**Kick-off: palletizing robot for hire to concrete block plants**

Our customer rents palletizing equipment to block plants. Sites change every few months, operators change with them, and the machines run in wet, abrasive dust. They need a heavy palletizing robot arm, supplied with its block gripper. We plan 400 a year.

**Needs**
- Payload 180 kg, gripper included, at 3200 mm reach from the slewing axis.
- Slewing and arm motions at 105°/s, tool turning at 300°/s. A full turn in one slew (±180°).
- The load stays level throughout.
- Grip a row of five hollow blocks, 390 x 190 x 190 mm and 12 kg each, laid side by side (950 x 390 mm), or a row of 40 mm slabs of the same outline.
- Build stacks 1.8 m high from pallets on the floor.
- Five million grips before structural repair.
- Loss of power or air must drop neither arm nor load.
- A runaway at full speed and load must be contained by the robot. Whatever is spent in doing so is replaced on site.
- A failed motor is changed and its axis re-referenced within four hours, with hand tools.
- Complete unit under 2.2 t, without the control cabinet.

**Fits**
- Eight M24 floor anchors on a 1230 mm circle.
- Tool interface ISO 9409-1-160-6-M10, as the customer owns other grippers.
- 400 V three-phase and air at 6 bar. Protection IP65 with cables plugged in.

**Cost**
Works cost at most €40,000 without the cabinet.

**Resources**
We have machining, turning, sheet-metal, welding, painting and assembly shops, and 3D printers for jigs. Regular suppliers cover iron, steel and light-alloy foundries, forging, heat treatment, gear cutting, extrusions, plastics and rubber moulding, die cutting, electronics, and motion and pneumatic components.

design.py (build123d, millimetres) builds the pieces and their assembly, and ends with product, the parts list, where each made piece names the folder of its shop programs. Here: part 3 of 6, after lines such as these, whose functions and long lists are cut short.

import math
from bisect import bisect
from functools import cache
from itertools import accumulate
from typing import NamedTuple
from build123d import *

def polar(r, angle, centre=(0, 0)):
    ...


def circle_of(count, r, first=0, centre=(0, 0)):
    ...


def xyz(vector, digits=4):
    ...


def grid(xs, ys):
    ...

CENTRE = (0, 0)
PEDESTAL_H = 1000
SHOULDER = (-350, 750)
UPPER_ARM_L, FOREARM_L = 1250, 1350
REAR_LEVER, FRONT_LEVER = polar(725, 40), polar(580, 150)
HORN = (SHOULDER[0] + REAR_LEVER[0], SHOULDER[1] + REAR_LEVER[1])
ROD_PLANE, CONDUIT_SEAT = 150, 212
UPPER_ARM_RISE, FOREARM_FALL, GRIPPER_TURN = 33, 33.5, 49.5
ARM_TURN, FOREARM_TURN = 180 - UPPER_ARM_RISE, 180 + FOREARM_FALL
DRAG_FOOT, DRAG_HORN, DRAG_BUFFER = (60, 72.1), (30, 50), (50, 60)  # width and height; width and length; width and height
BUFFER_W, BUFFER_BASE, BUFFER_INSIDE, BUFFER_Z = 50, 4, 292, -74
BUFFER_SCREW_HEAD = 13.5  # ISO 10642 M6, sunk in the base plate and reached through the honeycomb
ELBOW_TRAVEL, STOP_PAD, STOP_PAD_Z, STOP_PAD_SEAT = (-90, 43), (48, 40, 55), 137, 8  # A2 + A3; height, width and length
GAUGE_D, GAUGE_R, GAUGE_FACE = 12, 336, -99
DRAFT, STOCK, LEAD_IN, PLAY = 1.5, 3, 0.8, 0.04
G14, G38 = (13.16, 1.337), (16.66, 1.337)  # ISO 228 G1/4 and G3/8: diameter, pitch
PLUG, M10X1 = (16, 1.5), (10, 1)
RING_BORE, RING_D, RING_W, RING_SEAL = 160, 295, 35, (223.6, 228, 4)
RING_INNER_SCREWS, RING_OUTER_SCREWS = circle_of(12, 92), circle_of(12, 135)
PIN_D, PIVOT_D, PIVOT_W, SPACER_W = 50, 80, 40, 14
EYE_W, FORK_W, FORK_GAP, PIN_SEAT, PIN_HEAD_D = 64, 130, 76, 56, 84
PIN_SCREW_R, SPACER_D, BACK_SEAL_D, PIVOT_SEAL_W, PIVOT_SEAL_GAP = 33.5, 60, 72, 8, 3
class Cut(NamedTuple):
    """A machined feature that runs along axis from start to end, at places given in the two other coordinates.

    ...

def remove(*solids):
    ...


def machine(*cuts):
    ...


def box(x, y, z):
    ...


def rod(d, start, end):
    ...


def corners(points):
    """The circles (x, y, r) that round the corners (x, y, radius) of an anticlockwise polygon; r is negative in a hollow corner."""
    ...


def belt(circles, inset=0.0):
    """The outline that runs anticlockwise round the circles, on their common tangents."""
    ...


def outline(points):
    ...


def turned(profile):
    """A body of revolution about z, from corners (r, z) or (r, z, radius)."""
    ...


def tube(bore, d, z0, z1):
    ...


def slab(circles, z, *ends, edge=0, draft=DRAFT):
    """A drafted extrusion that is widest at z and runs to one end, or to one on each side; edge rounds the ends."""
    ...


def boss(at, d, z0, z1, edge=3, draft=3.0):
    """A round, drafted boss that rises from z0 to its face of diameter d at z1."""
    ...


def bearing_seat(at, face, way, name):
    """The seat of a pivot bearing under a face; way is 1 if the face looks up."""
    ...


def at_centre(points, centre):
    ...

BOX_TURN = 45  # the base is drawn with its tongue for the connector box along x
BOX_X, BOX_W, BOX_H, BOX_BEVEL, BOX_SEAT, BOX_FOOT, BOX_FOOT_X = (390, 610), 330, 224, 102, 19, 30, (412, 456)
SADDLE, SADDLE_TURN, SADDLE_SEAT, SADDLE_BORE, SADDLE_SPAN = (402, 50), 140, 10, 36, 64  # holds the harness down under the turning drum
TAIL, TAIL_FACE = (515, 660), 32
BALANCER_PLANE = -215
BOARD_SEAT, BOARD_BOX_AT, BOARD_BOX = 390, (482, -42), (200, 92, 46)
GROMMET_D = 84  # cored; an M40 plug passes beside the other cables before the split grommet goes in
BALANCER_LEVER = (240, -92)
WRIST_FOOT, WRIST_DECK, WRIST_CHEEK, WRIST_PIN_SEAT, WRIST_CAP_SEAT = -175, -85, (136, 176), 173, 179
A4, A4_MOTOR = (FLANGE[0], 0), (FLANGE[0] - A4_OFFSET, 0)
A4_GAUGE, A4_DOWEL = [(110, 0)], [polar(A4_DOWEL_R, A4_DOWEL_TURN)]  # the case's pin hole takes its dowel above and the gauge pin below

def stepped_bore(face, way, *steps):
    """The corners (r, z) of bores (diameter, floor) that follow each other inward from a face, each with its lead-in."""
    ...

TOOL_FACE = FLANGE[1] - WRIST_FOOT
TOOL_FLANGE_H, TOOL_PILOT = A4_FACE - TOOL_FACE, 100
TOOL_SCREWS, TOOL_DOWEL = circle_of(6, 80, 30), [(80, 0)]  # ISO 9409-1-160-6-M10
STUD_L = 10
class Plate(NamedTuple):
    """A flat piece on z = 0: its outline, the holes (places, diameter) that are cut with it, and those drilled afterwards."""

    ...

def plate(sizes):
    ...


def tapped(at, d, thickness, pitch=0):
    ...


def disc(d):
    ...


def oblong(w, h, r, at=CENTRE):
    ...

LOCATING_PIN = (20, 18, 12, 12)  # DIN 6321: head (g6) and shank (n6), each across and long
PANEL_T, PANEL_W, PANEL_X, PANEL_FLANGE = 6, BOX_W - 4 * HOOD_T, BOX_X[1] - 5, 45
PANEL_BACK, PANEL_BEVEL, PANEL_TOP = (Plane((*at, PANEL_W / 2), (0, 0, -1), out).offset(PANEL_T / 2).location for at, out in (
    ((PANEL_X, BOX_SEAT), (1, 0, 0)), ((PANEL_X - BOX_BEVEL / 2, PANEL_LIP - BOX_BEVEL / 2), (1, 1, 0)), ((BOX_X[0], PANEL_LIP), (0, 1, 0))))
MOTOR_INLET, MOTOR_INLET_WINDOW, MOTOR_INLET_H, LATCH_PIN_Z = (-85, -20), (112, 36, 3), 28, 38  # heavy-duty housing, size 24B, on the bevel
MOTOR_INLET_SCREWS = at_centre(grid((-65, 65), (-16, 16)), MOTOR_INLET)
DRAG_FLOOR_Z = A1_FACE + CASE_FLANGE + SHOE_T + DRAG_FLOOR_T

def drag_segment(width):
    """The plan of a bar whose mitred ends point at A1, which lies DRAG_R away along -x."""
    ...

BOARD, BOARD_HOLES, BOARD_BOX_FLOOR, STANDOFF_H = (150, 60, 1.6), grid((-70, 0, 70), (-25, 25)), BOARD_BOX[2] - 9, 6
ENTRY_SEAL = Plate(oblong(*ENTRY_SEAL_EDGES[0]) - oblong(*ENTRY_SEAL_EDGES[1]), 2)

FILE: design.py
def make_entry_seal():
    return plate(ENTRY_SEAL)


def make_resolver_board():
    return plate(Plate(oblong(*BOARD[:2], 0), BOARD[2], ((BOARD_HOLES, 3.2),)))


# Counterbalance: z runs from the tail's pin toward the arm. Oil on the rod side at 115 bar (160 at most) pulls with 26.6 kN, 6 kN m about A2

BORE_D, BARREL_D, ROD_D, ROD_THREAD, ROD_STUD_L, PISTON_STUD_L = 63, 80, 32, (24, 2), 28, 33
EYE_NECK, BALANCER_EYE_R = 82, 56
BARREL_Z, BARREL_THREAD_L, CAP_D = (96, 474), 32, 96  # the piston's nose runs on into the head's chamber, which gives it room for 7 degrees past the range of A2
LOCK_NUT = (105, 15)  # DIN 981 KM16: locks the cap where the eye stands in the head's plane
WIPER = (ROD_D, 42, 5)
HEAD_Z, HEAD_W, HEAD_H, GALLERY_Z = (458, 518), 90, 304, 483
PISTON_L, ROD_L, GLAND_T, GLAND_SPIGOT, ROD_SEAL = 34, 416, 14, 14, (ROD_D, 42, 8)
ACCUMULATORS, GAUGE_Y, GLAND_SCREWS = [(0, 126), (0, -126)], 78, circle_of(4, 32, 45)
# Each port has a spot face (ISO 9974-1, ISO 1179-1), on which its fitting's shoulder squeezes a bonded seal
PORT_SPOT, M22_SEAL, G14_SEAL, M22_STUD_L, G14_STUD_L = 1, (22.7, 30, 2), (13.7, 20.6, 2), 14, 12
END_PORTS = {"upper": 1, "lower": -1}
# The guard rail slips into head and eye, and so keeps the threads between them from turning.
RAIL_D, RAIL_KNEE_R, RAIL_BEND_R = 12, 30, 70
RAIL_Z, RAIL_SCREW = 504, (0, HEAD_H / 2 - 11)
RAIL = [(HEAD_H / 2 - 22, RAIL_Z), (208, RAIL_Z), (208, 0), (BALANCER_EYE_R - 8, 0)]
EYE_OUTLINE = [(0, 0, BALANCER_EYE_R), (EYE_NECK - 3, -22, 3), (EYE_NECK - 3, 22, 3)]
BALANCER_EYE_CUTS = {
    "pilot hole": Cut("drill", [CENTRE], 25, -EYE_W / 2, EYE_W / 2 + STOCK, through=True),
    "hole": Cut("pocket", [CENTRE], 69, EYE_W / 2, -EYE_W / 2 + PIVOT_SEAL_W, inner=25),
    **bearing_seat([CENTRE], EYE_W / 2, 1, "bearing"),
    "back seal seat": Cut("bore", [CENTRE], BACK_SEAL_D, -EYE_W / 2, -PIVOT_W / 2 - PIVOT_SEAL_GAP, inner=25),
    "relief": Cut("drill", [CENTRE], ROD_THREAD[0] + 0.5, EYE_NECK, EYE_NECK - 4, "X"),
    "thread": Cut("tap", [CENTRE], ROD_THREAD[0], EYE_NECK, EYE_NECK - 35, "X", pitch=ROD_THREAD[1]),
    "rail": Cut("drill", [CENTRE], RAIL_D + 0.2, -BALANCER_EYE_R, 9 - BALANCER_EYE_R, "Y"),
}
HEAD_CUTS = {
    "barrel seat": Cut("pocket", [CENTRE], BARREL_D + 0.2, HEAD_Z[0], BARREL_Z[1]),
    "chamber": Cut("pocket", [CENTRE], BORE_D + 1, BARREL_Z[1], GALLERY_Z + 7),
    "accumulator seats": Cut("pocket", ACCUMULATORS, 42, HEAD_Z[0], HEAD_Z[0] + PORT_SPOT),
    "accumulator ports": Cut("tap", ACCUMULATORS, 22, HEAD_Z[0] + PORT_SPOT, HEAD_Z[0] + 18, pitch=1.5),
    "port passages": Cut("drill", ACCUMULATORS, 10, HEAD_Z[0], GALLERY_Z),
    "rod hole": Cut("pocket", [CENTRE], ROD_D + 1, HEAD_Z[1], GALLERY_Z + 6),
    "seal seat": Cut("bore", [CENTRE], ROD_SEAL[1], HEAD_Z[1], HEAD_Z[1] - GLAND_SPIGOT - ROD_SEAL[2], inner=ROD_D),
    "gland screws": Cut("tap", GLAND_SCREWS, 8, HEAD_Z[1], HEAD_Z[1] - 17),
    **{f"{name} seat": Cut("pocket", [(0, GALLERY_Z)], 25, way * HEAD_H / 2, way * (HEAD_H / 2 - PORT_SPOT), "Y") for name, way in END_PORTS.items()},
    **{f"{name} gallery": Cut("drill", [(0, GALLERY_Z)], 11.8, way * HEAD_H / 2, way * 22, "Y") for name, way in END_PORTS.items()},
    **{f"{name} port": Cut("tap", [(0, GALLERY_Z)], G14[0], way * (HEAD_H / 2 - PORT_SPOT), way * (HEAD_H / 2 - 16), "Y", pitch=G14[1]) for name, way in END_PORTS.items()},
    "rail": Cut("drill", [(0, RAIL_Z)], RAIL_D + 0.2, HEAD_H / 2, RAIL[0][0] - 2, "Y"),
    "rail screw": Cut("tap", [RAIL_SCREW], 6, HEAD_Z[1], RAIL_Z + 2),
    "gauge seat": Cut("pocket", [(GAUGE_Y, GALLERY_Z)], 25, -HEAD_W / 2, PORT_SPOT - HEAD_W / 2, "X"),
    "gauge port": Cut("tap", [(GAUGE_Y, GALLERY_Z)], G14[0], PORT_SPOT - HEAD_W / 2, 16 - HEAD_W / 2, "X", pitch=G14[1]),
    "gauge passage": Cut("drill", [(GAUGE_Y, GALLERY_Z)], 5, -HEAD_W / 2, 0, "X"),
}


def stud(shoulder, way, length=ROD_STUD_L):
    """The corners (r, z) of a threaded rod end, from its tip to the shoulder."""
    r = ROD_THREAD[0] / 2
    return [(r - 1.5, shoulder + way * length), (r, shoulder + way * (length - 1.5)), (r, shoulder)]


CAP_END = BARREL_Z[0] + BARREL_THREAD_L
BARREL_NOSE = [(BARREL_D / 2 - 2, BARREL_Z[0]), (BARREL_D / 2 - 2, BARREL_Z[0] + 5), (BARREL_D / 2, BARREL_Z[0] + 7)]
ROD_RUN_D, PISTON_D, PISTON_GROOVE, SEAL_LIP = ROD_D - 0.06, BORE_D - 0.1, (53, 13, 21), 1.6
PISTON_RECESS, PISTON_LEAD = (27.2, PISTON_L - 4), (1.5, 20)  # for the O-ring that keeps the oil out of the rod's thread; length and angle of its lead-in
PISTON_RELIEF = (ROD_THREAD[0] + 0.2, PISTON_L - 8)
BARREL_MOUTH = [(BORE_D / 2 + 1.2, BARREL_Z[0]), (BORE_D / 2, BARREL_Z[0] + 4)]
GLAND = [((ROD_SEAL[1] - PLAY) / 2 - 0.5, -GLAND_SPIGOT), ((ROD_SEAL[1] - PLAY) / 2, 1 - GLAND_SPIGOT), ((ROD_SEAL[1] - PLAY) / 2, 0), (42, 0), (42, GLAND_T)]
GLAND_HOLES = {"screw holes": Cut("drill", GLAND_SCREWS, 9, GLAND_T, 0, through=True)}
WIPER_SEAT = stepped_bore(GLAND_T, -1, (WIPER[1], GLAND_T - WIPER[2]))
VENT_Z = (EYE_NECK + BARREL_Z[0]) / 2  # the dry side breathes through a filter
CAP_VENT = [Cut("drill", [(0, VENT_Z)], 4.2, -CAP_D / 2, -22, "X"), Cut("drill", [(-26, 0)], 4, BARREL_Z[0], VENT_Z), Cut("tap", [(0, VENT_Z)], 5, -CAP_D / 2, 10 - CAP_D / 2, "X")]


def make_balancer_eye():
    with BuildPart() as part:
        extrude(Face(belt(EYE_OUTLINE)), EYE_W / 2, both=True)
        machine(*BALANCER_EYE_CUTS.values())
    return part.part


def make_balancer_cap():
    with BuildPart() as part:
        add(turned([(0, EYE_NECK - ROD_STUD_L), *stud(EYE_NECK, -1), (CAP_D / 2, EYE_NECK), (CAP_D / 2, CAP_END), (BARREL_D / 2, CAP_END), (BARREL_D / 2, BARREL_Z[0]), (0, BARREL_Z[0])]))
        machine(*CAP_VENT)
    return part.part


def make_balancer_barrel():
    return turned([*BARREL_MOUTH[::-1], *BARREL_NOSE, (BARREL_D / 2, BARREL_Z[1]), (BORE_D / 2, BARREL_Z[1])])


def make_balancer_head():
    with BuildPart() as part:
        add(box((-HEAD_W / 2, HEAD_W / 2), (-HEAD_H / 2, HEAD_H / 2), HEAD_Z))
        machine(*HEAD_CUTS.values())
    return part.part


def make_balancer_gland():
    with BuildPart() as part:
        add(turned([(ROD_D / 2, -GLAND_SPIGOT), *GLAND, *WIPER_SEAT, (ROD_D / 2, WIPER_SEAT[-1][1])]))
        machine(*GLAND_HOLES.values())
    return part.part


def make_piston_rod():
    r = ROD_RUN_D / 2
    return turned([(0, -PISTON_STUD_L), *stud(0, -1, PISTON_STUD_L), (r, 0), (r, ROD_L - 3), (r - 1, ROD_L), *stud(ROD_L, 1)[::-1], (0, ROD_L + ROD_STUD_L)])


def make_piston():
    with BuildPart() as part:
        add(tube(ROD_THREAD[0], PISTON_D, 0, PISTON_L))
        remove(tube(PISTON_GROOVE[0], BORE_D, *PISTON_GROOVE[1:]), tube(0, *PISTON_RELIEF, PISTON_L))
        machine(Cut("bore", [CENTRE], PISTON_RECESS[0], PISTON_L, PISTON_RECESS[1], lead=PISTON_LEAD))
    return part.part


def make_guard_rail():
    halfway = (RAIL[1][0], RAIL[1][1] / 2)
    with BuildPart() as part:
        with BuildLine(Plane.YZ) as path:
            FilletPolyline(*RAIL[:2], halfway, radius=RAIL_KNEE_R)
            FilletPolyline(halfway, *RAIL[2:], radius=RAIL_BEND_R)
        with BuildSketch(Plane((0, *RAIL[0]), z_dir=(0, 1, 0))):
            Circle(RAIL_D / 2)
        sweep(path=Wire(path.edges()))
    return part.part


def make_accumulator():
    return turned([(0, -448), (14, -448, 3), (14, -428), (32, -428), (32, -418), (66, -405, 38), (66, -42, 38), (20, -20), (20, 0), (11, 0), (11, M22_STUD_L), (0, M22_STUD_L)])


def make_pressure_gauge():
    return hexagon(22, 0, 8) + turned([(0, -G14_STUD_L), (G14[0] / 2, -G14_STUD_L), (G14[0] / 2, 0), (9, 0), (9, 16), (31.5, 16, 3), (31.5, 44, 2), (0, 44)])


def make_lock_nut():
    with BuildPart() as part:
        add(tube(BARREL_D, LOCK_NUT[0], 0, LOCK_NUT[1]))
        with PolarLocations(LOCK_NUT[0] / 2, 4, 45):
            Box(7, 8, 2 * LOCK_NUT[1], mode=Mode.SUBTRACT)
    return part.part


def make_breather(d, flats, stud_l):
    return hexagon(flats, 0, 3) + turned([(0, -stud_l), (d / 2, -stud_l), (d / 2, 0), (flats / 2 - 0.2, 0), (flats / 2 - 1, flats + 1, 1), (0, flats + 1)])


def make_bursting_disc():
    return hexagon(22, 0, 16) + tube(0, G14[0], -G14_STUD_L, 0) - tube(0, 6, 6, 16)


# Block gripper: z = 0 is the tool flange's face, and the beams run along x. Each jaw is drawn open
# It counts toward the payload, so it is welded from aluminium under its paint
# Every grip loads the welds on the tubes of frame and jaws, so their toes are needle-peened before painting

BEAM_L, BEAM_Y, BEAM_TOP = 1430, 360, -145
BEAM, STRINGER, JAW_TUBE, POST_TUBE, ARM_TUBE = (80, 100, 4, 6), (60, 100, 6, 8), (50, 50, 3, 4), (50, 50, 5, 6), (50, 70, 5, 6)  # width, height, wall, corner radius
BEAM_UNDER, STRINGER_X, STRINGER_L = BEAM_TOP - BEAM[1], 200, 2 * BEAM_Y - BEAM[0]
# The pads hang far below their guides, so all guides roll. A side jaw runs on two shafts in ball bushings, which bear up to 4.5 kN each.
GUIDE_D, GUIDE_WALL, GUIDE_RISE, SLEEVE_L, BUSH = 25, 5, 32, 200, (25, 40, 58)
SIDE_LUGS, SIDE_SLEEVE = (325, 690), 545
# An end jaw runs on two wide profile rails of size 21, on carriages that bear up to 5.5 kN each. Beds and pads are faced after welding
TRACK, TRACK_X, TRACK_SCREWS, TRACK_SCREW_SEAT = (270, 37, 11), 261, grid(range(-125, 126, 50), (-11, 11)), 5.7
CARRIAGE_H, CARRIAGES, CARRIAGE_SCREWS, FACED_T = 21, (208, 364), grid((-14.5, 14.5), (-30, 30)), 11
END_JAW_Y, ARM_START, JAW_BAR_Z, EAR_RISE, ARM_FOOT_Z, KNEE_R = 580, 180, -540, 95, -470, 160
STROKE, CYLINDER_RISE, ROD_OUT, ROD_END_L, CYLINDER_CAP, VALVE_H, FITTING_L = 50, 64, 37, 46, 17, 20, 22
CYLINDER_SCREW_SEAT, AIR_PISTON_L = -94, 20
END_CYLINDER_Y, SIDE_CYLINDER, LUG_LAP = STRINGER_L / 2, (STRINGER_X + STRINGER[0] / 2, 135), 92
END_TIE_L, SIDE_TIE_L = 2 * STRINGER_X - ARM_TUBE[0], 2 * BEAM_Y - JAW_TUBE[0]
POST_L = BEAM_UNDER - GUIDE_RISE - JAW_TUBE[1] / 2 - ARM_FOOT_Z
ARM_Z = BEAM_TOP + 2 * FACED_T + CARRIAGE_H + ARM_TUBE[1] / 2
ARM_REACH, ARM_DROP = END_JAW_Y - ARM_START, ARM_Z - ARM_FOOT_Z
# A push rod passes through the near wall of its tie, and clamps the far wall against a large washer
PUSH_ROD_D, PUSH_ROD_L, TIE_WASHER = 25, SIDE_SLEEVE + JAW_TUBE[0] / 2 - JAW_TUBE[2] - SIDE_CYLINDER[0] - ROD_OUT - STROKE, (13, 37, 3)
PUSH_ROD_THREADS = Cut("tap", [CENTRE], 16, 0, ROD_END_L + 5, pitch=1.5), Cut("tap", [CENTRE], 12, PUSH_ROD_L, PUSH_ROD_L - 30)
# A block on each wing of the hub holds the regulator and the gauge by which one clamping jaw's squeeze is set to the load. y = 0 is its front.
# The gripping air enters under the cartridge and leaves by a cross passage; the releasing air goes straight through
WING_BLOCK, WING_BLOCK_AT, WING_TOP, WING_BLOCK_SCREWS = (100, 50, 90), (296, -105), -78, grid((-22, 22), (12,))
REGULATOR, REGULATOR_THREAD, AIR_GAUGE = (0, WING_BLOCK[1] / 2), (20, 1.5), (0, 64)
WING_INLETS, WING_OUTLETS = [(0, 40), (34, 40)], [(34, AIR_GAUGE[1]), (34, 40)]
WING_BLOCK_CUTS = {
    "cartridge seat": Cut("drill", [REGULATOR], 16, WING_BLOCK[2], 52),
    "cartridge thread": Cut("tap", [REGULATOR], REGULATOR_THREAD[0], WING_BLOCK[2], 74, pitch=REGULATOR_THREAD[1]),
    "riser": Cut("drill", [REGULATOR], 6, WING_BLOCK[2], WING_INLETS[0][1] - 4),
    "inlets": Cut("tap", WING_INLETS, G14[0], WING_BLOCK[1], WING_BLOCK[1] - 13, "Y", pitch=G14[1]),
    "outlets": Cut("tap", [*WING_OUTLETS, AIR_GAUGE], G14[0], 0, 13, "Y", pitch=G14[1]),
    "grip inlet": Cut("drill", WING_INLETS[:1], 5, WING_BLOCK[1], REGULATOR[1], "Y"),
    "grip outlets": Cut("drill", [WING_OUTLETS[0], AIR_GAUGE], 5, 0, REGULATOR[1], "Y"),
    "release way": Cut("drill", WING_INLETS[1:], 6, WING_BLOCK[1], 0, "Y", through=True),
    "cross passage": Cut("drill", [(REGULATOR[1], AIR_GAUGE[1])], 6, WING_BLOCK[0] / 2, 0, "X"),
    "cross plug": Cut("tap", [(REGULATOR[1], AIR_GAUGE[1])], M10X1[0], WING_BLOCK[0] / 2, WING_BLOCK[0] / 2 - 12, "X", pitch=M10X1[1]),
    "screw holes": Cut("tap", WING_BLOCK_SCREWS, 6, 0, 17, "Y"),
}
HUB, HUB_SEAT, WEB_Y, LIP, LIP_L, CENTRING_BORE = (346, 520, 12), 1, 110, (20, 6), 320, 80
HUB_UNDER, HUB_WASHER, RIB_X = HUB_SEAT - HUB[2], (10.5, 30, 2.5), 158
MANIFOLD, MANIFOLD_X, MANIFOLD_COLUMNS, MANIFOLD_STAGGER, MANIFOLD_ROWS = (180, 50, 45), -612, (30, 70, 110, 150), 10, (11, 30)
MANIFOLD_SCREWS = grid((20, MANIFOLD[0] - 20), (15,))
SENSOR_BOX, SENSOR_BOX_Y, SENSOR_PORT_L = (180, 30, 18), -10, 8
SENSOR_BOX_SCREWS, FEELER_PORT = grid((10, 130), (-16,)), 170
# The feeler lifts against its spring when it meets a layer. After 10 mm its head has left the proximity switch. z = 0 is the head's underside, and z points down.
FEELER_TRAVEL, FEELER_HEAD, FEELER_BUSH, FEELER_GUIDE, FEELER_SCREWS = 40, (26, 14), (20, 23, 30), (100, 50, 30), circle_of(2, 36)
FEELER_POST_L, FEELER_PLATE_SIZE, FEELER_R = 100, (130, 84, 20), (FEELER_BUSH[0] - 0.1) / 2
FEELER_ROOM = FEELER_POST_L + FEELER_PLATE_SIZE[2]
FEELER_STEM = [(7, FEELER_TRAVEL - FEELER_ROOM), (8.5, FEELER_TRAVEL - FEELER_ROOM + 3), (8.5, -FEELER_HEAD[1]), (FEELER_HEAD[0] / 2, -FEELER_HEAD[1])]
FEELER_POINT = [(FEELER_HEAD[0] / 2, 0), (FEELER_R, 0), (FEELER_R, 72), (6.5, 115)]
# Its stylus is set to the load and held by a set screw. It is drawn pushed in, for blocks 190 high, and pulls out by 150 for 40 mm slabs
STYLUS_D, STYLUS_L, STYLUS_TIP = 8, 200, 125
FEELER_BORE = Cut("drill", [CENTRE], STYLUS_D + 0.2, FEELER_POINT[-1][1], FEELER_STEM[0][1], through=True)
STYLUS_SCREW = Cut("tap", [(0, 82)], 6, FEELER_R, 2, "Y", through=True)
FEELER_SPRING = {"wire": 1.4, "outer": 21, "active_coils": 16, "free_length": 130, "fitted_length": FEELER_ROOM - FEELER_HEAD[1]}
CENTRING_R = (TOOL_PILOT - 0.15) / 2
CENTRING_RING = [(CENTRING_R - LEAD_IN, 6), (CENTRING_R, 6 - LEAD_IN), (CENTRING_R, HUB_UNDER)]

HUB_PLATE = Plate(oblong(*HUB[:2], 4), HUB[2], ((TOOL_SCREWS, 11), ([CENTRE], TOOL_PILOT + 0.1), (A4_GAUGE, GAUGE_D + 2)),
                  (Cut("ream", TOOL_DOWEL, 10, HUB[2] - HUB_SEAT, 0, through=True),))
HUB_CUTS = {"flange seat": Cut("ring", [CENTRE], 202, HUB[2], HUB[2] - HUB_SEAT, inner=2 * CENTRING_R)}  # faced after welding
HUB_RIB = Plate(outline([(-250, 0), (250, 0), (250, 14, 4), (60, 14, 20), (30, 85, 20), (-30, 85, 20), (-60, 14, 20), (-250, 14, 4)]), 20, (([(0, 52)], 30),))  # with a lifting eye
WEB_SIDE = [(330, BEAM_TOP + 6, 4), (330, WING_TOP, 4), (218, WING_TOP - 6, 4), (218, -130, 8), (182, -130, 8), (182, -60, 8), (HUB[0] / 2, HUB_UNDER, 0)]
HUB_WEB = Plate(outline([(240, BEAM_TOP, 0), *WEB_SIDE, *((-x, y, r) for x, y, r in WEB_SIDE[::-1]), (-240, BEAM_TOP, 0)]) - oblong(180, 70, 30, (0, -92)), 8,
                (([p for hand in (-1, 1) for p in at_centre(WING_BLOCK_SCREWS, (hand * WING_BLOCK_AT[0], WING_BLOCK_AT[1]))], 7),))
# Two cross webs close the hub to a box and lap down the stringers' sides, so that side loads run in the plane of a web
CROSS_WEB_H = 190
CROSS_WEB = Plate(oblong(2 * WEB_Y - HUB_WEB.thickness, CROSS_WEB_H, 0, (0, HUB_UNDER - CROSS_WEB_H / 2)) - oblong(80, 60, 25, (0, -103)), 6)
GUIDE_LUG = Plate(outline([(-34, -GUIDE_RISE), (34, -GUIDE_RISE), (34, -26, 2), (25, -14, 6), (25, 21, 12), (-25, 21, 12), (-25, -14, 6), (-34, -26, 2)]), 15, (),
                  (Cut("ream", [CENTRE], GUIDE_D, 15, 0, through=True), Cut("tap", [(0, 7.5)], 6, 25, 11, "X", through=True)))
# One shaft leads each jaw. The other lies in slots, where two set screws bring it in line with the jaw's sleeve
SLOTTED_LUG = GUIDE_LUG._replace(drilled=tuple(Cut("tap", [(0, 7.5)], 6, hand * 25, hand * 11, "X", through=True) for hand in (1, -1)))
LUG_SLOT = {"slot": Cut("flat", [(-GUIDE_D / 2 - 1.5, -GUIDE_D / 2), (GUIDE_D / 2 + 1.5, GUIDE_D / 2)], 16, GUIDE_LUG.thickness, -0.5)}
FEELER_SWITCH = Cut("tap", [(0, FEELER_PLATE_SIZE[2] / 2)], 12, -FEELER_PLATE_SIZE[1] / 2, -13, "Y", through=True, pitch=1)
FEELER_PLATE = Plate(oblong(*FEELER_PLATE_SIZE[:2], 6), FEELER_PLATE_SIZE[2], (([CENTRE], FEELER_HEAD[0] + 4),),
                     (Cut("tap", FEELER_SCREWS, 6, FEELER_PLATE_SIZE[2], 4), FEELER_SWITCH))
FEELER_GUIDE_HOLES = [Cut("ream", [CENTRE], FEELER_BUSH[1], FEELER_GUIDE[2], 0, through=True), Cut("drill", FEELER_SCREWS, 6.6, FEELER_GUIDE[2], 0, through=True)]
FOOT_SCREWS = grid((-54, 54), (-18, 18))
ARM_FOOT = Plate(oblong(150, 70, 16), 12, ((FOOT_SCREWS, 11),))
POST_GUSSET = Plate(outline([(0, 0), (45, 0), (45, 60, 10), (0, 60)]), 8)
PAD_H, PAD_DROP, PAD_R, PAD_GAP = 165, 32, 5, 8
JAW_BAR_T, PAD_T, LINING_T = 12, 5, 3
PAD_SCREW_HEAD = 11.2  # ISO 10642 M5, reached through holes in the lining
TOE_STRIP_SIZE = (430, 16, PAD_R)  # along each lining's lower edge, so that the thrust enters a loose layer low down and it hangs as an arch
TOE_STRIP = Plate(oblong(*TOE_STRIP_SIZE), 6)


class AirCylinder(NamedTuple):
    """Screwed on through its body: z = 0 is the face at the rod's end, and the ports look along +y.

    rise: from the frame to its axis. A flat one has an oval piston, oval wider than high, with the area of its nominal bore.
    """

    name: str
    bore: float
    width: float
    height: float
    length: float
    pitch: tuple
    rise: float = CYLINDER_RISE
    oval: float = 0

    @property
    def screws(self):
        return grid(*((-span / 2, span / 2) for span in self.pitch))

    @property
    def ports(self):
        top = self.height / 2 + VALVE_H
        return Cut("tap", grid((0,), (-CYLINDER_CAP, CYLINDER_CAP - self.length)), G38[0], top, top - 12, "Y", pitch=G38[1])

    @property
    def switch(self):
        return 24, self.height / 2 + 8, -self.length / 2

    @property
    def lug(self):
        """It laps down the side of its tube, so that the thrust does not bend a thin wall."""
        half = [(25, -self.rise - LUG_LAP, 10), (self.width / 2 - 2, -self.rise, 20), (self.width / 2 - 2, self.height / 2 - 2, 10)]
        return Plate(outline(half + [(-x, y, r) for x, y, r in half[::-1]]), 20, (([CENTRE], self.pitch[1] - 20),), (tapped(self.screws, 8, 20),))

    def piston(self, play=0.0):
        if not self.oval:
            return disc(self.bore - play)
        r = math.hypot(self.oval / math.pi, self.bore / 2) - self.oval / math.pi
        return Face(belt([(hand * self.oval / 2, 0, r - play / 2) for hand in (-1, 1)]))

    def force(self, rod_d=0):
        """Newtons at 6 bar."""
        return round(0.6 * math.pi / 4 * (self.bore ** 2 - rod_d ** 2))


# The rear and left jaws are the layer's datum: their larger cylinders run to the end of the stroke, and the smaller ones clamp against them
# 2.9 kN reach the end pads and 2.7 kN the side pads. At a friction of 0.6 the end jaws hold 3.5 kN, and a row of 40 mm slabs, with a rise of 30, 1.5 kN.
DATUM_CYLINDER, CLAMP_CYLINDER = AirCylinder("Air cylinder", 100, 116, 116, 117, (89, 89)), AirCylinder("Clamp cylinder", 80, 96, 96, 104, (72, 72))  # ISO 21287
FLAT_CYLINDER = AirCylinder("Flat cylinder", 80, 128, 62, 104, (108, 42), rise=32, oval=56)
CYLINDERS = {"front jaw": FLAT_CYLINDER, "rear jaw": DATUM_CYLINDER, "right jaw": CLAMP_CYLINDER, "left jaw": DATUM_CYLINDER}
# The ties of the end jaws: y = 0 is the frame's top. The front one has a tongue that reaches down to the flat cylinder's rod
END_TIE_Y, END_TIE_T, FRONT_TIE_TONGUE = (44, 100), 20, [(30, 10, 10), (70, 44, 20)]


def jaw_tie(cylinder, tongue=()):
    side = [*tongue, *((END_TIE_L / 2, y, 0) for y in END_TIE_Y)]
    return Plate(outline(side + [(-x, y, r) for x, y, r in side[::-1]]), END_TIE_T, (), (Cut("drill", [(0, cylinder.rise)], 17, END_TIE_T, 0, through=True),))


END_TIE, FRONT_TIE = jaw_tie(DATUM_CYLINDER), jaw_tie(FLAT_CYLINDER, FRONT_TIE_TONGUE)


class Jaw(NamedTuple):
    """A jaw's bar and its two pads: x runs along the bar, y is up, z points at the blocks."""

    length: float
    span: float
    pad: float
    holes: int = 0

    @property
    def feet(self):
        return [(side * self.span, EAR_RISE) for side in (-1, 1)]

    @property
    def foot_screws(self):
        return [p for foot in self.feet for p in at_centre(FOOT_SCREWS, foot)]

    @property
    def pads(self):
        return [(side * (self.pad + PAD_GAP) / 2, -PAD_DROP) for side in (-1, 1)]

    @property
    def pad_holes(self):
        return grid((50 - self.pad / 2, self.pad / 2 - 50), (PAD_DROP - 38, PAD_DROP + 38))

    @property
    def pad_screws(self):
        return [p for pad in self.pads for p in at_centre(self.pad_holes, pad)]

    @property
    def shape(self):
        return oblong(self.length, 115, 55) + [oblong(140, 130, 16, (x, y - 30)) for x, y in self.feet]

    @property
    def bar(self):
        holes = [(80 * (k - self.holes // 2), 0) for k in range(self.holes)]
        return Plate(self.shape, JAW_BAR_T, ((holes, 50),), (tapped(self.foot_screws, 10, JAW_BAR_T), tapped(self.pad_screws, 5, JAW_BAR_T)))

    @property
    def pad_plate(self):
        return Plate(oblong(self.pad, PAD_H, PAD_R), PAD_T, (), (Cut("drill", self.pad_holes, 5.5, PAD_T, 0, through=True, lead=((PAD_SCREW_HEAD - 5.5) / 2, 45)),))

    @property
    def lining(self):
        return Plate(oblong(self.pad, PAD_H, PAD_R), LINING_T, ((self.pad_holes, 13),))


END_JAW, SIDE_JAW = Jaw(1070, STRINGER_X, 486, holes=13), Jaw(880, BEAM_Y, 430)
# A full layer of blocks is more than the robot carries, so the jaws close on one row of 950 x 390 and can't take a second.
# For this the side pads stand in from their bars. They are welded to a beam and two struts, whose feet are screwed on in line with the posts
PAD_REACH, SIDE_PAD_H, STRUT_DROP, STRUT_SCREWS = 250, 130, 15, grid((-38, 38), (-28, 28))
STRUTS = [(x, -STRUT_DROP) for x, _ in SIDE_JAW.feet]
STRUT_FOOT = Plate(oblong(100, 80, 10), 8, ((STRUT_SCREWS, 6.6), ([CENTRE], 30)))
STRUT_L, PAD_BEAM_L = PAD_REACH - STRUT_FOOT.thickness, 2 * SIDE_JAW.span + JAW_TUBE[0] + 20
SIDE_BAR_SCREWS, SIDE_BAR_WINDOW = [p for at in STRUTS for p in at_centre(STRUT_SCREWS, at)], (550, 75, 35)
SIDE_BAR = Plate(SIDE_JAW.shape - oblong(*SIDE_BAR_WINDOW), JAW_BAR_T, (), (tapped(SIDE_JAW.foot_screws, 10, JAW_BAR_T), tapped(SIDE_BAR_SCREWS, 6, JAW_BAR_T)))
SIDE_PAD, SIDE_LINING = (Plate(oblong(SIDE_JAW.pad, SIDE_PAD_H, PAD_R), thickness) for thickness in (PAD_T, LINING_T))
MANIFOLD_OUTLETS = [[(x + hand * MANIFOLD_STAGGER, z) for x in MANIFOLD_COLUMNS] for hand, z in zip((-1, 1), MANIFOLD_ROWS)]
MANIFOLD_PORTS = [port for row in MANIFOLD_OUTLETS for port in row]

MANIFOLD_CUTS = {
    "galleries": Cut("drill", grid((-3,), MANIFOLD_ROWS), 11.8, MANIFOLD[0], 16, "X"),
    "inlets": Cut("tap", grid((-3,), MANIFOLD_ROWS), G14[0], MANIFOLD[0], MANIFOLD[0] - 14, "X", pitch=G14[1]),
    "outlets": Cut("tap", MANIFOLD_PORTS, G14[0], -MANIFOLD[1] / 2, 13 - MANIFOLD[1] / 2, "Y", pitch=G14[1]),
    "passages": Cut("drill", MANIFOLD_PORTS, 6, -MANIFOLD[1] / 2, -3, "Y"),
    "screw holes": Cut("drill", MANIFOLD_SCREWS, 7, MANIFOLD[2], 0, through=True),
    "sensor box": Cut("tap", SENSOR_BOX_SCREWS, 4, MANIFOLD[2], MANIFOLD[2] - 11),
}
MANIFOLD_PAD = Plate(oblong(*MANIFOLD[:2], 3, (MANIFOLD[0] / 2, 0)), 12, (), (tapped(MANIFOLD_SCREWS, 6, 12),))
HOSE_CLAMPS = {"gripper": ((-STRINGER_X, 0), True, 0), "left jaw": ((-STRINGER_X, 70), False, -60), "right jaw": ((STRINGER_X, -70), False, 120),
               "right jaw feed 1": ((-STRINGER_X, 270), False, 0), "right jaw feed 2": ((STRINGER_X, 270), False, 0)}  # place, on top of the frame, turn
FEELER_CLAMPS = {"rear clip": 170, "front clip": -215}  # along the outside of the left stringer
CLAMP_PAD = Plate(oblong(32, 32, 4), 12, (), (tapped([CENTRE], 8, 12),))
SIDE_TIE_HOLES = [Cut("drill", [(SIDE_CYLINDER[1], 0)], d, way * JAW_TUBE[0] / 2, way * (JAW_TUBE[0] / 2 - JAW_TUBE[2]), "Y", through=True) for d, way in ((PUSH_ROD_D + 1, 1), (13.5, -1))]
SLEEVE_CUTS = {"shaft's way": Cut("drill", [CENTRE], 36, SLEEVE_L / 2, -SLEEVE_L / 2, through=True),
               **{name: Cut("bore", [CENTRE], BUSH[1], way * SLEEVE_L / 2, way * (SLEEVE_L / 2 - BUSH[2] - 1)) for name, way in (("near seat", 1), ("far seat", -1))}}
GUIDE_L = SIDE_LUGS[1] - SIDE_LUGS[0] + GUIDE_LUG.thickness
RAIL_BED = Plate(oblong(TRACK[0] + 6, 40, 0), FACED_T, (), (tapped(TRACK_SCREWS, 4, FACED_T),))
CARRIAGE_PAD = Plate(oblong(50, 76, 0), FACED_T, (), (Cut("drill", CARRIAGE_SCREWS, 5.5, FACED_T, 0, through=True),))


def box_section(w, h, wall, r):
    return oblong(w, h, r) - oblong(w - 2 * wall, h - 2 * wall, r - wall)


def box_tube(sizes, length, *cuts, mitred=False):
    """A length of rectangular tube along x, about its middle."""
    with BuildPart() as part:
        extrude(Plane.YZ * box_section(*sizes), length / 2, both=True)
        for side in (-1, 1) * mitred:
            split(bisect_by=Plane((side * (length - sizes[1]) / 2, 0, 0), z_dir=(side, 0, 1)), keep=Keep.BOTTOM)
        if cuts:
            machine(*cuts)
    return part.part


def make_beam():
    return box_tube(BEAM, BEAM_L, mitred=True)


def make_stringer():
    return box_tube(STRINGER, STRINGER_L)


def make_feeler_post():
    return box_tube(STRINGER, FEELER_POST_L)


def make_jaw_post():
    return box_tube(POST_TUBE, POST_L)


def make_wing_block():
    with BuildPart() as part:
        Box(*WING_BLOCK, align=(Align.CENTER, Align.MIN, Align.MIN))
        seat = WING_BLOCK_CUTS["cartridge seat"]
        remove(Pos(*REGULATOR, seat.end) * turned([(0, 0), (seat.d / 2, 0), (0, -0.3 * seat.d)]))
        for cut in WING_BLOCK_CUTS.values():
            machine(cut)
    return part.part


def make_side_tie():
    return box_tube(JAW_TUBE, SIDE_TIE_L, *SIDE_TIE_HOLES)


def make_end_tie():
    return plate(END_TIE)


def make_front_tie():
    return plate(FRONT_TIE)


def make_hub_lip():
    with BuildPart() as part:
        Box(LIP_L, LIP[1], LIP[0])
    return part.part


def make_jaw_arm():
    with BuildPart() as part:
        with BuildLine(Plane.XZ):
            FilletPolyline((0, 0), (ARM_REACH, 0), (ARM_REACH, -ARM_DROP), radius=KNEE_R)
        with BuildSketch(Plane.YZ):
            add(box_section(*ARM_TUBE))
        sweep()
    return part.part


def make_guide_sleeve():
    with BuildPart() as part:
        Box(*JAW_TUBE[:2], SLEEVE_L)
        machine(*SLEEVE_CUTS.values())
    return part.part


def make_rail_bed():
    return plate(RAIL_BED)


def make_carriage_pad():
    return plate(CARRIAGE_PAD)


def make_side_guide_shaft():
    return tube(GUIDE_D - 2 * GUIDE_WALL, GUIDE_D, 0, GUIDE_L)


def make_push_rod():
    with BuildPart() as part:
        add(tube(0, PUSH_ROD_D, 0, PUSH_ROD_L))
        machine(*PUSH_ROD_THREADS)
    return part.part


def make_manifold():
    with BuildPart() as part:
        Box(*MANIFOLD, align=(Align.MIN, Align.CENTER, Align.MIN))
        machine(*MANIFOLD_CUTS.values())
    return part.part


def make_centring_ring():
    return turned([(CENTRING_BORE / 2, HUB_UNDER), *CENTRING_RING[::-1], (CENTRING_BORE / 2, 6)])


def make_feeler_pin():
    with BuildPart() as part:
        add(turned([(0, FEELER_STEM[0][1]), *FEELER_STEM, *FEELER_POINT, (0, FEELER_POINT[-1][1])]))
        machine(FEELER_BORE, STYLUS_SCREW)
    return part.part


def make_feeler_stylus():
    return tube(0, STYLUS_D, STYLUS_TIP - STYLUS_L, STYLUS_TIP)


def make_feeler_guide():
    with BuildPart() as part:
        Box(*FEELER_GUIDE, align=(Align.CENTER, Align.CENTER, Align.MIN))
        machine(*FEELER_GUIDE_HOLES)
    return part.part


def make_feeler_spring():
    return tube(FEELER_SPRING["outer"] - 2 * FEELER_SPRING["wire"], FEELER_SPRING["outer"], 0, FEELER_SPRING["fitted_length"])


def make_manifold_pad():
    return plate(MANIFOLD_PAD)


def make_clamp_pad():
    return plate(CLAMP_PAD)


def make_hub_plate():
    with BuildPart() as part:
        add(plate(HUB_PLATE))
        machine(*HUB_CUTS.values())
    return part.part


def make_hub_rib():
    return plate(HUB_RIB)


def make_cross_web():
    return plate(CROSS_WEB)


def make_hub_web():
    return plate(HUB_WEB)


def make_guide_lug():
    return plate(GUIDE_LUG)


def make_slotted_lug():
    with BuildPart() as part:
        add(plate(SLOTTED_LUG))
        machine(*LUG_SLOT.values())
    return part.part


def make_cylinder_lug():
    return plate(DATUM_CYLINDER.lug)


def make_clamp_cylinder_lug():
    return plate(CLAMP_CYLINDER.lug)


def make_flat_cylinder_lug():
    return plate(FLAT_CYLINDER.lug)


def make_feeler_plate():
    return plate(FEELER_PLATE)


def make_arm_foot():
    return plate(ARM_FOOT)


def make_post_gusset():
    return plate(POST_GUSSET)


def make_end_jaw_bar():
    return plate(END_JAW.bar)


def make_side_jaw_bar():
    return plate(SIDE_BAR)


def make_strut_foot():
    return plate(STRUT_FOOT)


def make_pad_strut():
    return box_tube(JAW_TUBE, STRUT_L)


def make_pad_beam():
    return box_tube(JAW_TUBE, PAD_BEAM_L)


def make_end_pad():
    return plate(END_JAW.pad_plate)


def make_side_pad():
    return plate(SIDE_PAD)


def make_end_lining():
    return plate(END_JAW.lining)


def make_toe_strip():
    return plate(TOE_STRIP)


def make_side_lining():
    return plate(SIDE_LINING)


# Standard parts

SOCKET_HEADS = {3: (5.5, 2.5), 4: (7, 3), 5: (8.5, 4), 6: (10, 5), 8: (13, 6), 10: (16, 8), 12: (18, 10), 16: (24, 14)}  # ISO 4762: head, key
HEXAGONS = {10: (16, 6.4), 12: (18, 7.5), 16: (24, 8), 24: (36, 15)}  # ISO 4017 and ISO 4035: across flats, height
CLAMP_BORE = {"Conduit clamp": 44, "Loop clamp": SADDLE_BORE, "Trunk clamp": 20, "Lead clamp": 15, "Sensor clamp": 4}
CLAMP_POST_H, GREASE_PIPE_L, VENT_PIPE_L, SIGHT_TUBE_L = 60, 100, 50, 150


def hexagon(flats, z0, z1):
    return Solid.extrude(Pos(0, 0, z0) * outline(circle_of(6, flats / math.sqrt(3))), (0, 0, z1 - z0))


def make_screw(d, length):
    head, key = SOCKET_HEADS[d]
    return turned([(0, -length), (d / 2, -length), (d / 2, 0), (head / 2, 0), (head / 2, d), (0, d)]) - hexagon(key, d / 2, d)


def make_sunk_screw(d, length, head, key):
    return turned([(0, -length), (d / 2, -length), (d / 2, (d - head) / 2), (head / 2, 0), (0, 0)]) - hexagon(key, -2, 0)


def make_bolt(d, length):
    return hexagon(HEXAGONS[d][0], 0, HEXAGONS[d][1]) + tube(0, d, -length, 0)


def make_set_screw(d, length):
    return tube(0, d, -length, 0) - hexagon(d / 2, -d / 2, 0)


def make_rod_nut():
    return hexagon(HEXAGONS[16][0], 0, HEXAGONS[16][1]) - tube(0, 16, 0, 8)


def make_screw_plug(d):
    return turned([(0, -9), (d / 2, -9), (d / 2, 0), (d / 2 + 2.5, 0), (d / 2 + 2.5, 3), (0, 3)]) - hexagon(d / 2, -3, 3)


def make_gauge_cap():
    return turned([(0, -8), (GAUGE_D / 2 - 0.5, -8), (GAUGE_D / 2 + 0.04, -6), (GAUGE_D / 2 + 0.04, 0), (10, 0), (10, 5, 4), (0, 5)])


def make_fitting(d):
    return hexagon(d + 3, 0, 8) + turned([(3, -8), (d / 2, -8), (d / 2, 0), (7, 0), (7, FITTING_L), (4, FITTING_L), (4, 9), (3, 9)]) - tube(0, 6, -1, 9)


def make_air_inlet():
    return hexagon(19, 0, 6) + turned([(0, -20), (7, -20), (7, -8), (8, -8), (8, 0), (7, 0), (7, 20), (0, 20)]) - tube(0, 8, -20, 20)


def make_filling_valve():
    return hexagon(22, 0, 8) + turned([(0, -G14_STUD_L), (G14[0] / 2, -G14_STUD_L), (G14[0] / 2, 0), (8, 0), (8, 26, 2), (0, 26)])


def make_standoff(d, flats, height, stud_l):
    return hexagon(flats, 0, height) + tube(0, d, -stud_l, 0) - tube(0, d, height - 1.7 * d, height)


def make_extension(length):
    return hexagon(12, 0, length) + tube(0, M10X1[0], -7, 0) - tube(0, M10X1[0], length - 9, length) - tube(0, 4, -7, length)


def make_grease_nipple():
    return hexagon(11, 0, 3) + turned([(0, -5.5), (5, -5.5), (5, 0), (3.5, 3), (2.4, 6.5), (3.25, 8), (2.2, 10.5), (0, 10.5)]) - tube(0, 2, -5.5, 9)


def make_taper_plug(d, length):
    return tube(0, d, -length, 0) - hexagon(round(d / 2), -length / 2, 0)


def make_level_gauge():
    """x is up. The sight tube stands in a slotted guard."""
    with BuildPart() as part:
        add([tube(0, G38[0], -10, 0), hexagon(19, 0, 6), tube(0, 20, 6, 27), rod(18, (0, 0, 16), (SIGHT_TUBE_L, 0, 16)), rod(22, (SIGHT_TUBE_L, 0, 16), (SIGHT_TUBE_L + 12, 0, 16))])
        remove(tube(0, 10, -10, 21), rod(9, (0, 0, 16), (SIGHT_TUBE_L, 0, 16)), box((30, SIGHT_TUBE_L - 10), (-3, 3), (23, 26)))
    return part.part


def make_ring(bore, d, width):
    return tube(bore, d, 0, width)


def make_o_ring(bore, cord):
    """Drawn at the bore to which its groove stretches it."""
    return Solid.make_torus((bore + cord) / 2, cord / 2)


def make_circlip():
    with BuildPart() as part:
        add(tube(73, 83.4, 0, 2.5))
        add(tube(66.5, 83.4, 0, 2.5) & box((0, 50), (-15, 15), (0, 2.5)))
        remove(box((0, 50), (-6, 6), (0, 2.5)))
        machine(Cut("drill", grid((35.5,), (-10.5, 10.5)), 3, 2.5, 0))
    return part.part


def make_locating_pin(relieved=False):
    """The relieved pin bears only on two lands, across x."""
    d, head, shank_d, shank = LOCATING_PIN
    r = (d - 0.02) / 2
    with BuildPart() as part:
        add(turned([(0, 0), (r, 0), (r, head - 6), (r - 1.6, head), (0, head)]))
        if relieved:
            extrude(outline([(15, 0), (0, 7.5), (-15, 0), (0, -7.5)]), head, dir=(0, 0, 1), mode=Mode.INTERSECT)
        add(tube(0, shank_d + 0.02, -shank, 0))
    return part.part


def make_pivot_outer_ring():
    return turned([(34, 0), (PIVOT_D / 2, 0), (PIVOT_D / 2, PIVOT_W), (34, PIVOT_W), (34, PIVOT_W - 4), (36, PIVOT_W - 4), (36, 4), (34, 4)])


def make_pivot_inner_ring():
    return turned([(PIN_D / 2, 0), (31, 0), (31, 4.03), (35.98, 4.03), (35.98, PIVOT_W - 4.03), (31, PIVOT_W - 4.03), (31, PIVOT_W), (PIN_D / 2, PIVOT_W)])


def make_elbow_outer_ring():
    with BuildPart() as part:
        add(turned([(114, 0), ((RING_D - PLAY) / 2, 0), ((RING_D - PLAY) / 2, RING_W), (114, RING_W), (114, 26), (122, 26), (122, 9), (114, 9)]))
        machine(Cut("drill", RING_OUTER_SCREWS, 17.5, 0, 11), Cut("drill", RING_OUTER_SCREWS, 11, 11, RING_W))
        remove(tube(RING_D - 3, RING_D, RING_W / 2 - 3, RING_W / 2 + 3), *(rod(3, (0, 0, RING_W / 2), (*at, RING_W / 2)) for at in circle_of(2, RING_D / 2, 75)))
    return part.part


def make_elbow_inner_ring():
    with BuildPart() as part:
        add(turned([(RING_BORE / 2, 0), (112, 0), (112, 9.03), (121.98, 9.03), (121.98, 25.97), (112, 25.97), (112, RING_W), (RING_BORE / 2, RING_W)]))
        machine(tapped(RING_INNER_SCREWS, 10, RING_W))
    return part.part


def clamp_stand(bore):
    return bore / 2 + 18


def make_clamp(bore):
    """A hinged clamp, drawn shut, on an M8 stud on which it swivels; the cable runs along x."""
    h = clamp_stand(bore)
    with BuildPart() as part:
        add([tube(0, 8, -STUD_L, 0), tube(0, 22, 0, h), rod(bore + 14, (-12, 0, h), (12, 0, h))])
        remove(rod(bore, (-15, 0, h), (15, 0, h)), box((-15, 15), (-bore / 3, bore / 3), (h - 1, h + 1)))
    return part.part


def make_saddle():
    r = SADDLE_BORE / 2
    with BuildPart() as part:
        add([box((-12, 12), (-r - 2, r + 2), (0, r)), rod(2 * r + 4, (-12, 0, r), (12, 0, r)), box((-12, 12), (-SADDLE_SPAN / 2 - 9, SADDLE_SPAN / 2 + 9), (0, 2))])
        remove(box((-15, 15), (-r, r), (-3, r)), rod(2 * r, (-15, 0, r), (15, 0, r)))
        machine(Cut("drill", circle_of(2, SADDLE_SPAN / 2, 90), 7, 2, 0))
    return part.part


def make_grommet():
    return turned([(20, 0, 3), (GROMMET_D / 2 + 0.8, 0), (GROMMET_D / 2 + 0.8, 26), (20, 26, 3)])


def make_buffer(height, length):
    with BuildPart() as part:
        extrude(oblong(height, BUFFER_W, 2), length, dir=(0, 0, 1))
        machine(Cut("drill", [CENTRE], 14, length, BUFFER_BASE), Cut("drill", [CENTRE], 6.6, BUFFER_BASE, 0, lead=((BUFFER_SCREW_HEAD - 6.6) / 2, 45)))
    return part.part


def make_drag_buffer():
    return plate(Plate(drag_segment(DRAG_BUFFER[0]), DRAG_BUFFER[1]))


def make_stop_pad():
    with BuildPart() as part:
        extrude(oblong(*STOP_PAD[:2], 6), STOP_PAD[2], dir=(0, 0, 1))
        fillet(part.edges().group_by(Axis.Z)[-1], 2)
        machine(Cut("drill", [CENTRE], 9, STOP_PAD_SEAT, 0), Cut("drill", [CENTRE], 15, STOP_PAD[2], STOP_PAD_SEAT))
    return part.part


def make_motor_inlet():
    with BuildPart() as part:
        extrude(oblong(140, 43, 4), 4, dir=(0, 0, 1))
        extrude(oblong(120, 42, 4), MOTOR_INLET_H, dir=(0, 0, 1))
        extrude(oblong(106, 34, 2), 18, dir=(0, 0, -1))
        machine(Cut("drill", at_centre(MOTOR_INLET_SCREWS, [-v for v in MOTOR_INLET]), 4.5, 4, 0), Cut("flat", [(-54, -17), (54, 17)], 4, MOTOR_INLET_H, 14))
    return part.part


def make_motor_plug():
    """The low hood of the cabinet's motor cable, drawn in its place on the inlet; its gland looks along +x."""
    with BuildPart() as part:
        add(slab(corners([(-60, -21, 8), (60, -21, 8), (60, 21, 8), (-60, 21, 8)]), MOTOR_INLET_H, 80, edge=6))
        add([box((-53, 53), (-16.5, 16.5), (14, MOTOR_INLET_H)), rod(8, (-63, 0, LATCH_PIN_Z), (63, 0, LATCH_PIN_Z))])
        gland = Plane((55, 0, 62), z_dir=(1, 0, 0))
        add([gland * hexagon(27, 0, 14), gland * boss(CENTRE, 24, 14, 34, edge=5)])
    return part.part


def make_plug_lever():
    """A bow that swings on the hood's pins and clips over both ends of the inlet."""
    grip = (32, LATCH_PIN_Z + 6)
    with BuildPart() as part:
        for x in (-62, 60):
            extrude(Plane.YZ.offset(x) * Face(belt([(0, 20, 7), (*grip, 6), (0, LATCH_PIN_Z, 8)])), 2, dir=(1, 0, 0))
        add(rod(11, (-61, *grip), (61, *grip)))
        machine(Cut("drill", [(0, LATCH_PIN_Z)], 8, -63, 63, "X"))
    return part.part


def make_data_inlet():
    return hexagon(27, 0, 5) + turned([(0, -12), (10, -12), (10, 0), (11.5, 0), (11.5, 24), (9.5, 24), (9.5, 10), (0, 10)])


def make_signal_inlet():
    return hexagon(19, 0, 4) + turned([(0, -12), (8, -12), (8, 0), (6, 0), (6, 16), (4.5, 16), (4.5, 7), (0, 7)])


def make_sensor_box():
    length, width, height = SENSOR_BOX
    with BuildPart() as part:
        extrude(oblong(length, width, 3, (length / 2, SENSOR_BOX_Y)), height, dir=(0, 0, 1))
        add([rod(8, (x, SENSOR_BOX_Y, height / 2), (x, SENSOR_BOX_Y - width / 2 - SENSOR_PORT_L, height / 2)) for x in (*MANIFOLD_COLUMNS, FEELER_PORT)])
        add(rod(12, (length, SENSOR_BOX_Y, height / 2), (length + SENSOR_PORT_L, SENSOR_BOX_Y, height / 2)))
        machine(Cut("drill", SENSOR_BOX_SCREWS, 4.5, height, 0))
    return part.part


SWITCH_REACH, SWITCH_TAIL = (FEELER_PLATE_SIZE[1] - FEELER_HEAD[0]) / 2 - 1.5, 22
CARRIAGE_TAPS = Cut("tap", CARRIAGE_SCREWS, 5, CARRIAGE_H, CARRIAGE_H - 10)


def make_proximity_switch():
    """z = 0 is the face of its lock nut."""
    return tube(0, 12, -SWITCH_REACH, SWITCH_TAIL) + hexagon(17, 0, 4)


def make_air_cylinder(c):
    """With a valve block on each port, and the pilot pipe by which the releasing air opens the gripping port's non-return valve."""
    top = c.ports.start
    with BuildPart() as part:
        extrude(oblong(c.width - 5, c.height - 5, 6), c.length, dir=(0, 0, -1))
        for z in (0, CYLINDER_CAP - c.length):
            extrude(Pos(0, 0, z) * oblong(c.width, c.height, 6), CYLINDER_CAP, dir=(0, 0, -1))
        remove(tube(0, 20.06, -CYLINDER_CAP, 0), Solid.extrude(Pos(0, 0, -CYLINDER_CAP) * c.piston(), (0, 0, -AIR_PISTON_L - STROKE)))
        add([box((-13, 13), (c.height / 2 - 3, top), (z - 15, z + 15)) for _, z in c.ports.at])
        add(rod(8, *c.ports.points(top - VALVE_H / 2)))
        machine(Cut("drill", c.screws, 8.5, 0, -c.length), Cut("drill", c.screws, 14, CYLINDER_SCREW_SEAT, -c.length), c.ports)
    return part.part


def make_cylinder_switch(c):
    x, y, z = c.switch
    return box((x - 3.5, x + 3.5), (c.height / 2 - 2.5, y), (z - 15, z + 15))


def make_air_cylinder_rod(c):
    face, end = -CYLINDER_CAP - STROKE, ROD_OUT + ROD_END_L
    with BuildPart() as part:
        extrude(Pos(0, 0, face) * c.piston(0.1), AIR_PISTON_L, dir=(0, 0, -1))
        add(turned([(0, face), (10, face), (10, ROD_OUT), (8, ROD_OUT), (8, end), (0, end)]))
    return part.part


def make_regulator():
    """z = 0 is its shoulder; the nose seals in the seat below the cross passage."""
    r = REGULATOR_THREAD[0] / 2
    return hexagon(24, 0, 7) + turned([(0, -36), (7.98, -36), (7.98, -30), (6, -30), (6, -11), (r, -11), (r, 18), (15, 18), (14, 40, 3), (0, 40)])


def make_air_gauge():
    return hexagon(17, 0, 6) + turned([(0, -8), (G14[0] / 2, -8), (G14[0] / 2, 6), (20, 6, 3), (20, 26), (18, 26), (18, 24), (0, 24)])


def track(length, play=0.0):
    """A profile rail along x, with a ball groove in each flank."""
    w = TRACK[1] / 2 + play
    half = [(w, 0), (w, 4.5 + play), (w - 2, 6), (w - 2, 7.5), (w, 9 - play), (w, TRACK[2] + play)]
    return Solid.extrude(Plane.YZ.offset(-length / 2) * outline(half + [(-y, z) for y, z in half[::-1]]), (length, 0, 0))


def make_profile_rail():
    with BuildPart() as part:
        add(track(TRACK[0]))
        machine(Cut("drill", TRACK_SCREWS, 4.5, TRACK[2], 0), Cut("drill", TRACK_SCREWS, 7.5, TRACK[2], TRACK_SCREW_SEAT))
    return part.part


def make_carriage():
    with BuildPart() as part:
        add([box((-29.5, 29.5), (-27, 27), (3, CARRIAGE_H - 1)), box((-21, 21), (-34, 34), (CARRIAGE_H - 10, CARRIAGE_H))])
        remove(track(60, PLAY / 2))
        machine(CARRIAGE_TAPS)
    return part.part


# Where the links stand

ELBOW_AT = polar(UPPER_ARM_L, ARM_TURN, SHOULDER)
WRIST_AT = polar(FOREARM_L, FOREARM_TURN, ELBOW_AT)
BALANCER_AT = polar(BALANCER_LEVER[0], ARM_TURN + BALANCER_LEVER[1], SHOULDER)
BALANCER_TURN = math.degrees(math.atan2(BALANCER_AT[1] - TAIL[1], BALANCER_AT[0] - TAIL[0]))
PISTON_AT = math.dist(BALANCER_AT, TAIL) - EYE_NECK - ROD_L
X, Y, Z, FLIP = Vector(1, 0, 0), Vector(0, 1, 0), Vector(0, 0, 1), Rot(180, 0, 0)


def side(at, turn=0, z=0):
    return Pos(at[0], -z, PEDESTAL_H + at[1]) * Rot(90, 0, 0) * Rot(0, 0, turn)


def on(frame, at, z, turn=0):
    return frame * Pos(*at, z) * Rot(0, 0, turn)


def up(frame, z, turn=0):
    return on(frame, CENTRE, z, turn)


def facing(frame, origin, x_dir, z_dir):
    return frame * Plane(origin, x_dir, z_dir).location


def mouth(frame, hole):
    """The place of what screws into a level hole: z points out of it, and x is the frame's z."""
    return facing(frame, hole.points(hole.start)[0], Z, -hole.way)


def spot(frame, *point):
    return xyz((frame * Pos(*point)).position if point else frame.position)


def way(frame, along=Z):
    return xyz((frame * Pos(along)).position - frame.position, 6)


FLOOR = Location()
FOOT = up(FLOOR, PEDESTAL_H)
BASE, COLUMN, UPPER, FORE, CRANK, HAND = up(FOOT, 0, BOX_TURN), side(CENTRE), side(SHOULDER, ARM_TURN), side(ELBOW_AT, FOREARM_TURN), side(ELBOW_AT), side(WRIST_AT)
REAR, FRONT = on(COLUMN, HORN, ROD_PLANE, ARM_TURN), on(CRANK, FRONT_LEVER, ROD_PLANE, FOREARM_TURN)
TAIL_EYE, ROD_EYE = side(TAIL, BALANCER_TURN, BALANCER_PLANE), side(BALANCER_AT, BALANCER_TURN + 180, BALANCER_PLANE)
BALANCER = facing(TAIL_EYE, CENTRE, Z, X)
WRIST_DRIVE = facing(HAND, (A4[0], WRIST_FOOT), X, Y)
GRIPPER = up(WRIST_DRIVE, TOOL_FACE, GRIPPER_TURN)
FEELER = on(GRIPPER, (0, -BEAM_Y), BEAM_UNDER - FEELER_ROOM) * FLIP
MANIFOLD_FRAME = on(GRIPPER, (MANIFOLD_X, BEAM_Y), BEAM_TOP + MANIFOLD_PAD.thickness)
DRAG_FLOOR = up(BASE, DRAG_FLOOR_Z, 180)
HOOD_FRAME = facing(BASE, (BOX_X[0], 0, BOX_SEAT), Y, X)
PANEL_FRAME = facing(BASE, (0, PANEL_W / 2), X, -Y)

PANEL, BEVEL = PANEL_FRAME * PANEL_BACK, PANEL_FRAME * PANEL_BEVEL
BOARD_FRAME = facing(COLUMN, (BOARD_SEAT, *BOARD_BOX_AT), -Z, X)
JAWS = {"front jaw": up(GRIPPER, 0, -90), "rear jaw": up(GRIPPER, 0, 90), "right jaw": GRIPPER, "left jaw": up(GRIPPER, 0, 180)}
END_JAWS, AIR_LINES, MANIFOLD_ORDER = ("front jaw", "rear jaw"), ("grip", "release"), ("left jaw", "right jaw", "front jaw", "rear jaw")
WINGS = {name: on(GRIPPER, (hand * WING_BLOCK_AT[0], HUB_WEB.thickness / 2 - WEB_Y), WING_BLOCK_AT[1]) for name, hand in (("front jaw", -1), ("right jaw", 1))}


# Fitting: each function below sets copies in their places and gives the steps that put them there
# Screws, studs, rod nuts and the piston rod's ends are tightened to torque with medium threadlocker.

PLACES, BODIES, JOINS, HOLDS, ENDS, JAW_DRIVES = {}, {"frame": []}, [], {}, {}, {}
SEATS = {"frame": "Base-1", "column": "Column-1", "upper arm": "Upper arm-1", "forearm": "Forearm-1", "crank": "Bell crank-1", "wrist": "Wrist housing-1",
         "balancer": "Balancer eye-1", "piston": "Balancer eye-2"}


def new(name, moves_with, *places, join=None):
    before = len(PLACES.setdefault(name, []))
    copies = [f"{name}-{before + k + 1}" for k in range(len(places))]
    PLACES[name] += places
    BODIES.setdefault(moves_with, []).extend(copies)
    if join:
        JOINS.extend([copy, other, join[0]] for copy in copies for other in join[1:])
    return copies


def last(name):
    return f"{name}-{len(PLACES[name])}"


def put(copies, frame, travel, along=Z):
    return {"put": copies, "from": way(frame, along), "travel": travel}


def then(step, frame, *moves):
    """A step whose way out goes on with further moves."""
    return {"put": step["put"], "path": [xyz(Vector(step["from"]) * step["travel"]), *(way(frame, move) for move in moves)]}


def fit(name, moves_with, place, travel, along=Z, join=None):
    return put(new(name, moves_with, place, join=join), place, travel, along)


def fit_all(name, moves_with, frame, at, z, travel, join=None):
    return put(new(name, moves_with, *(on(frame, p, z) for p in at), join=join), frame, travel)


def screws(d, length, moves_with, frame, at, z, travel=0):
    return fit_all(f"Screw M{d}x{length}", moves_with, frame, at, z, travel or length + 2)


def screws_below(d, length, moves_with, frame, at, z, travel=0):
    return screws(d, length, moves_with, frame * FLIP, [(x, -y) for x, y in at], -z, travel)


def group(name, steps, frame=None, travel=0, along=Z, **moves):
    return [{"group": name, "steps": steps}, {**(put([f"@{name}"], frame, travel, along) if frame else {"put": [f"@{name}"]}), **moves}]


def clamp(hold, name, moves_with, place):
    step = fit(name, moves_with, place, 20)
    HOLDS[hold] = {"by": last(name), "at": spot(place, 0, 0, clamp_stand(CLAMP_BORE[name])), "along": way(place, X)}
    return step


def raised_clamp(hold, seat):
    return [fit("Clamp post", "forearm", seat, 20), clamp(hold, "Trunk clamp", "forearm", up(seat, CLAMP_POST_H))]
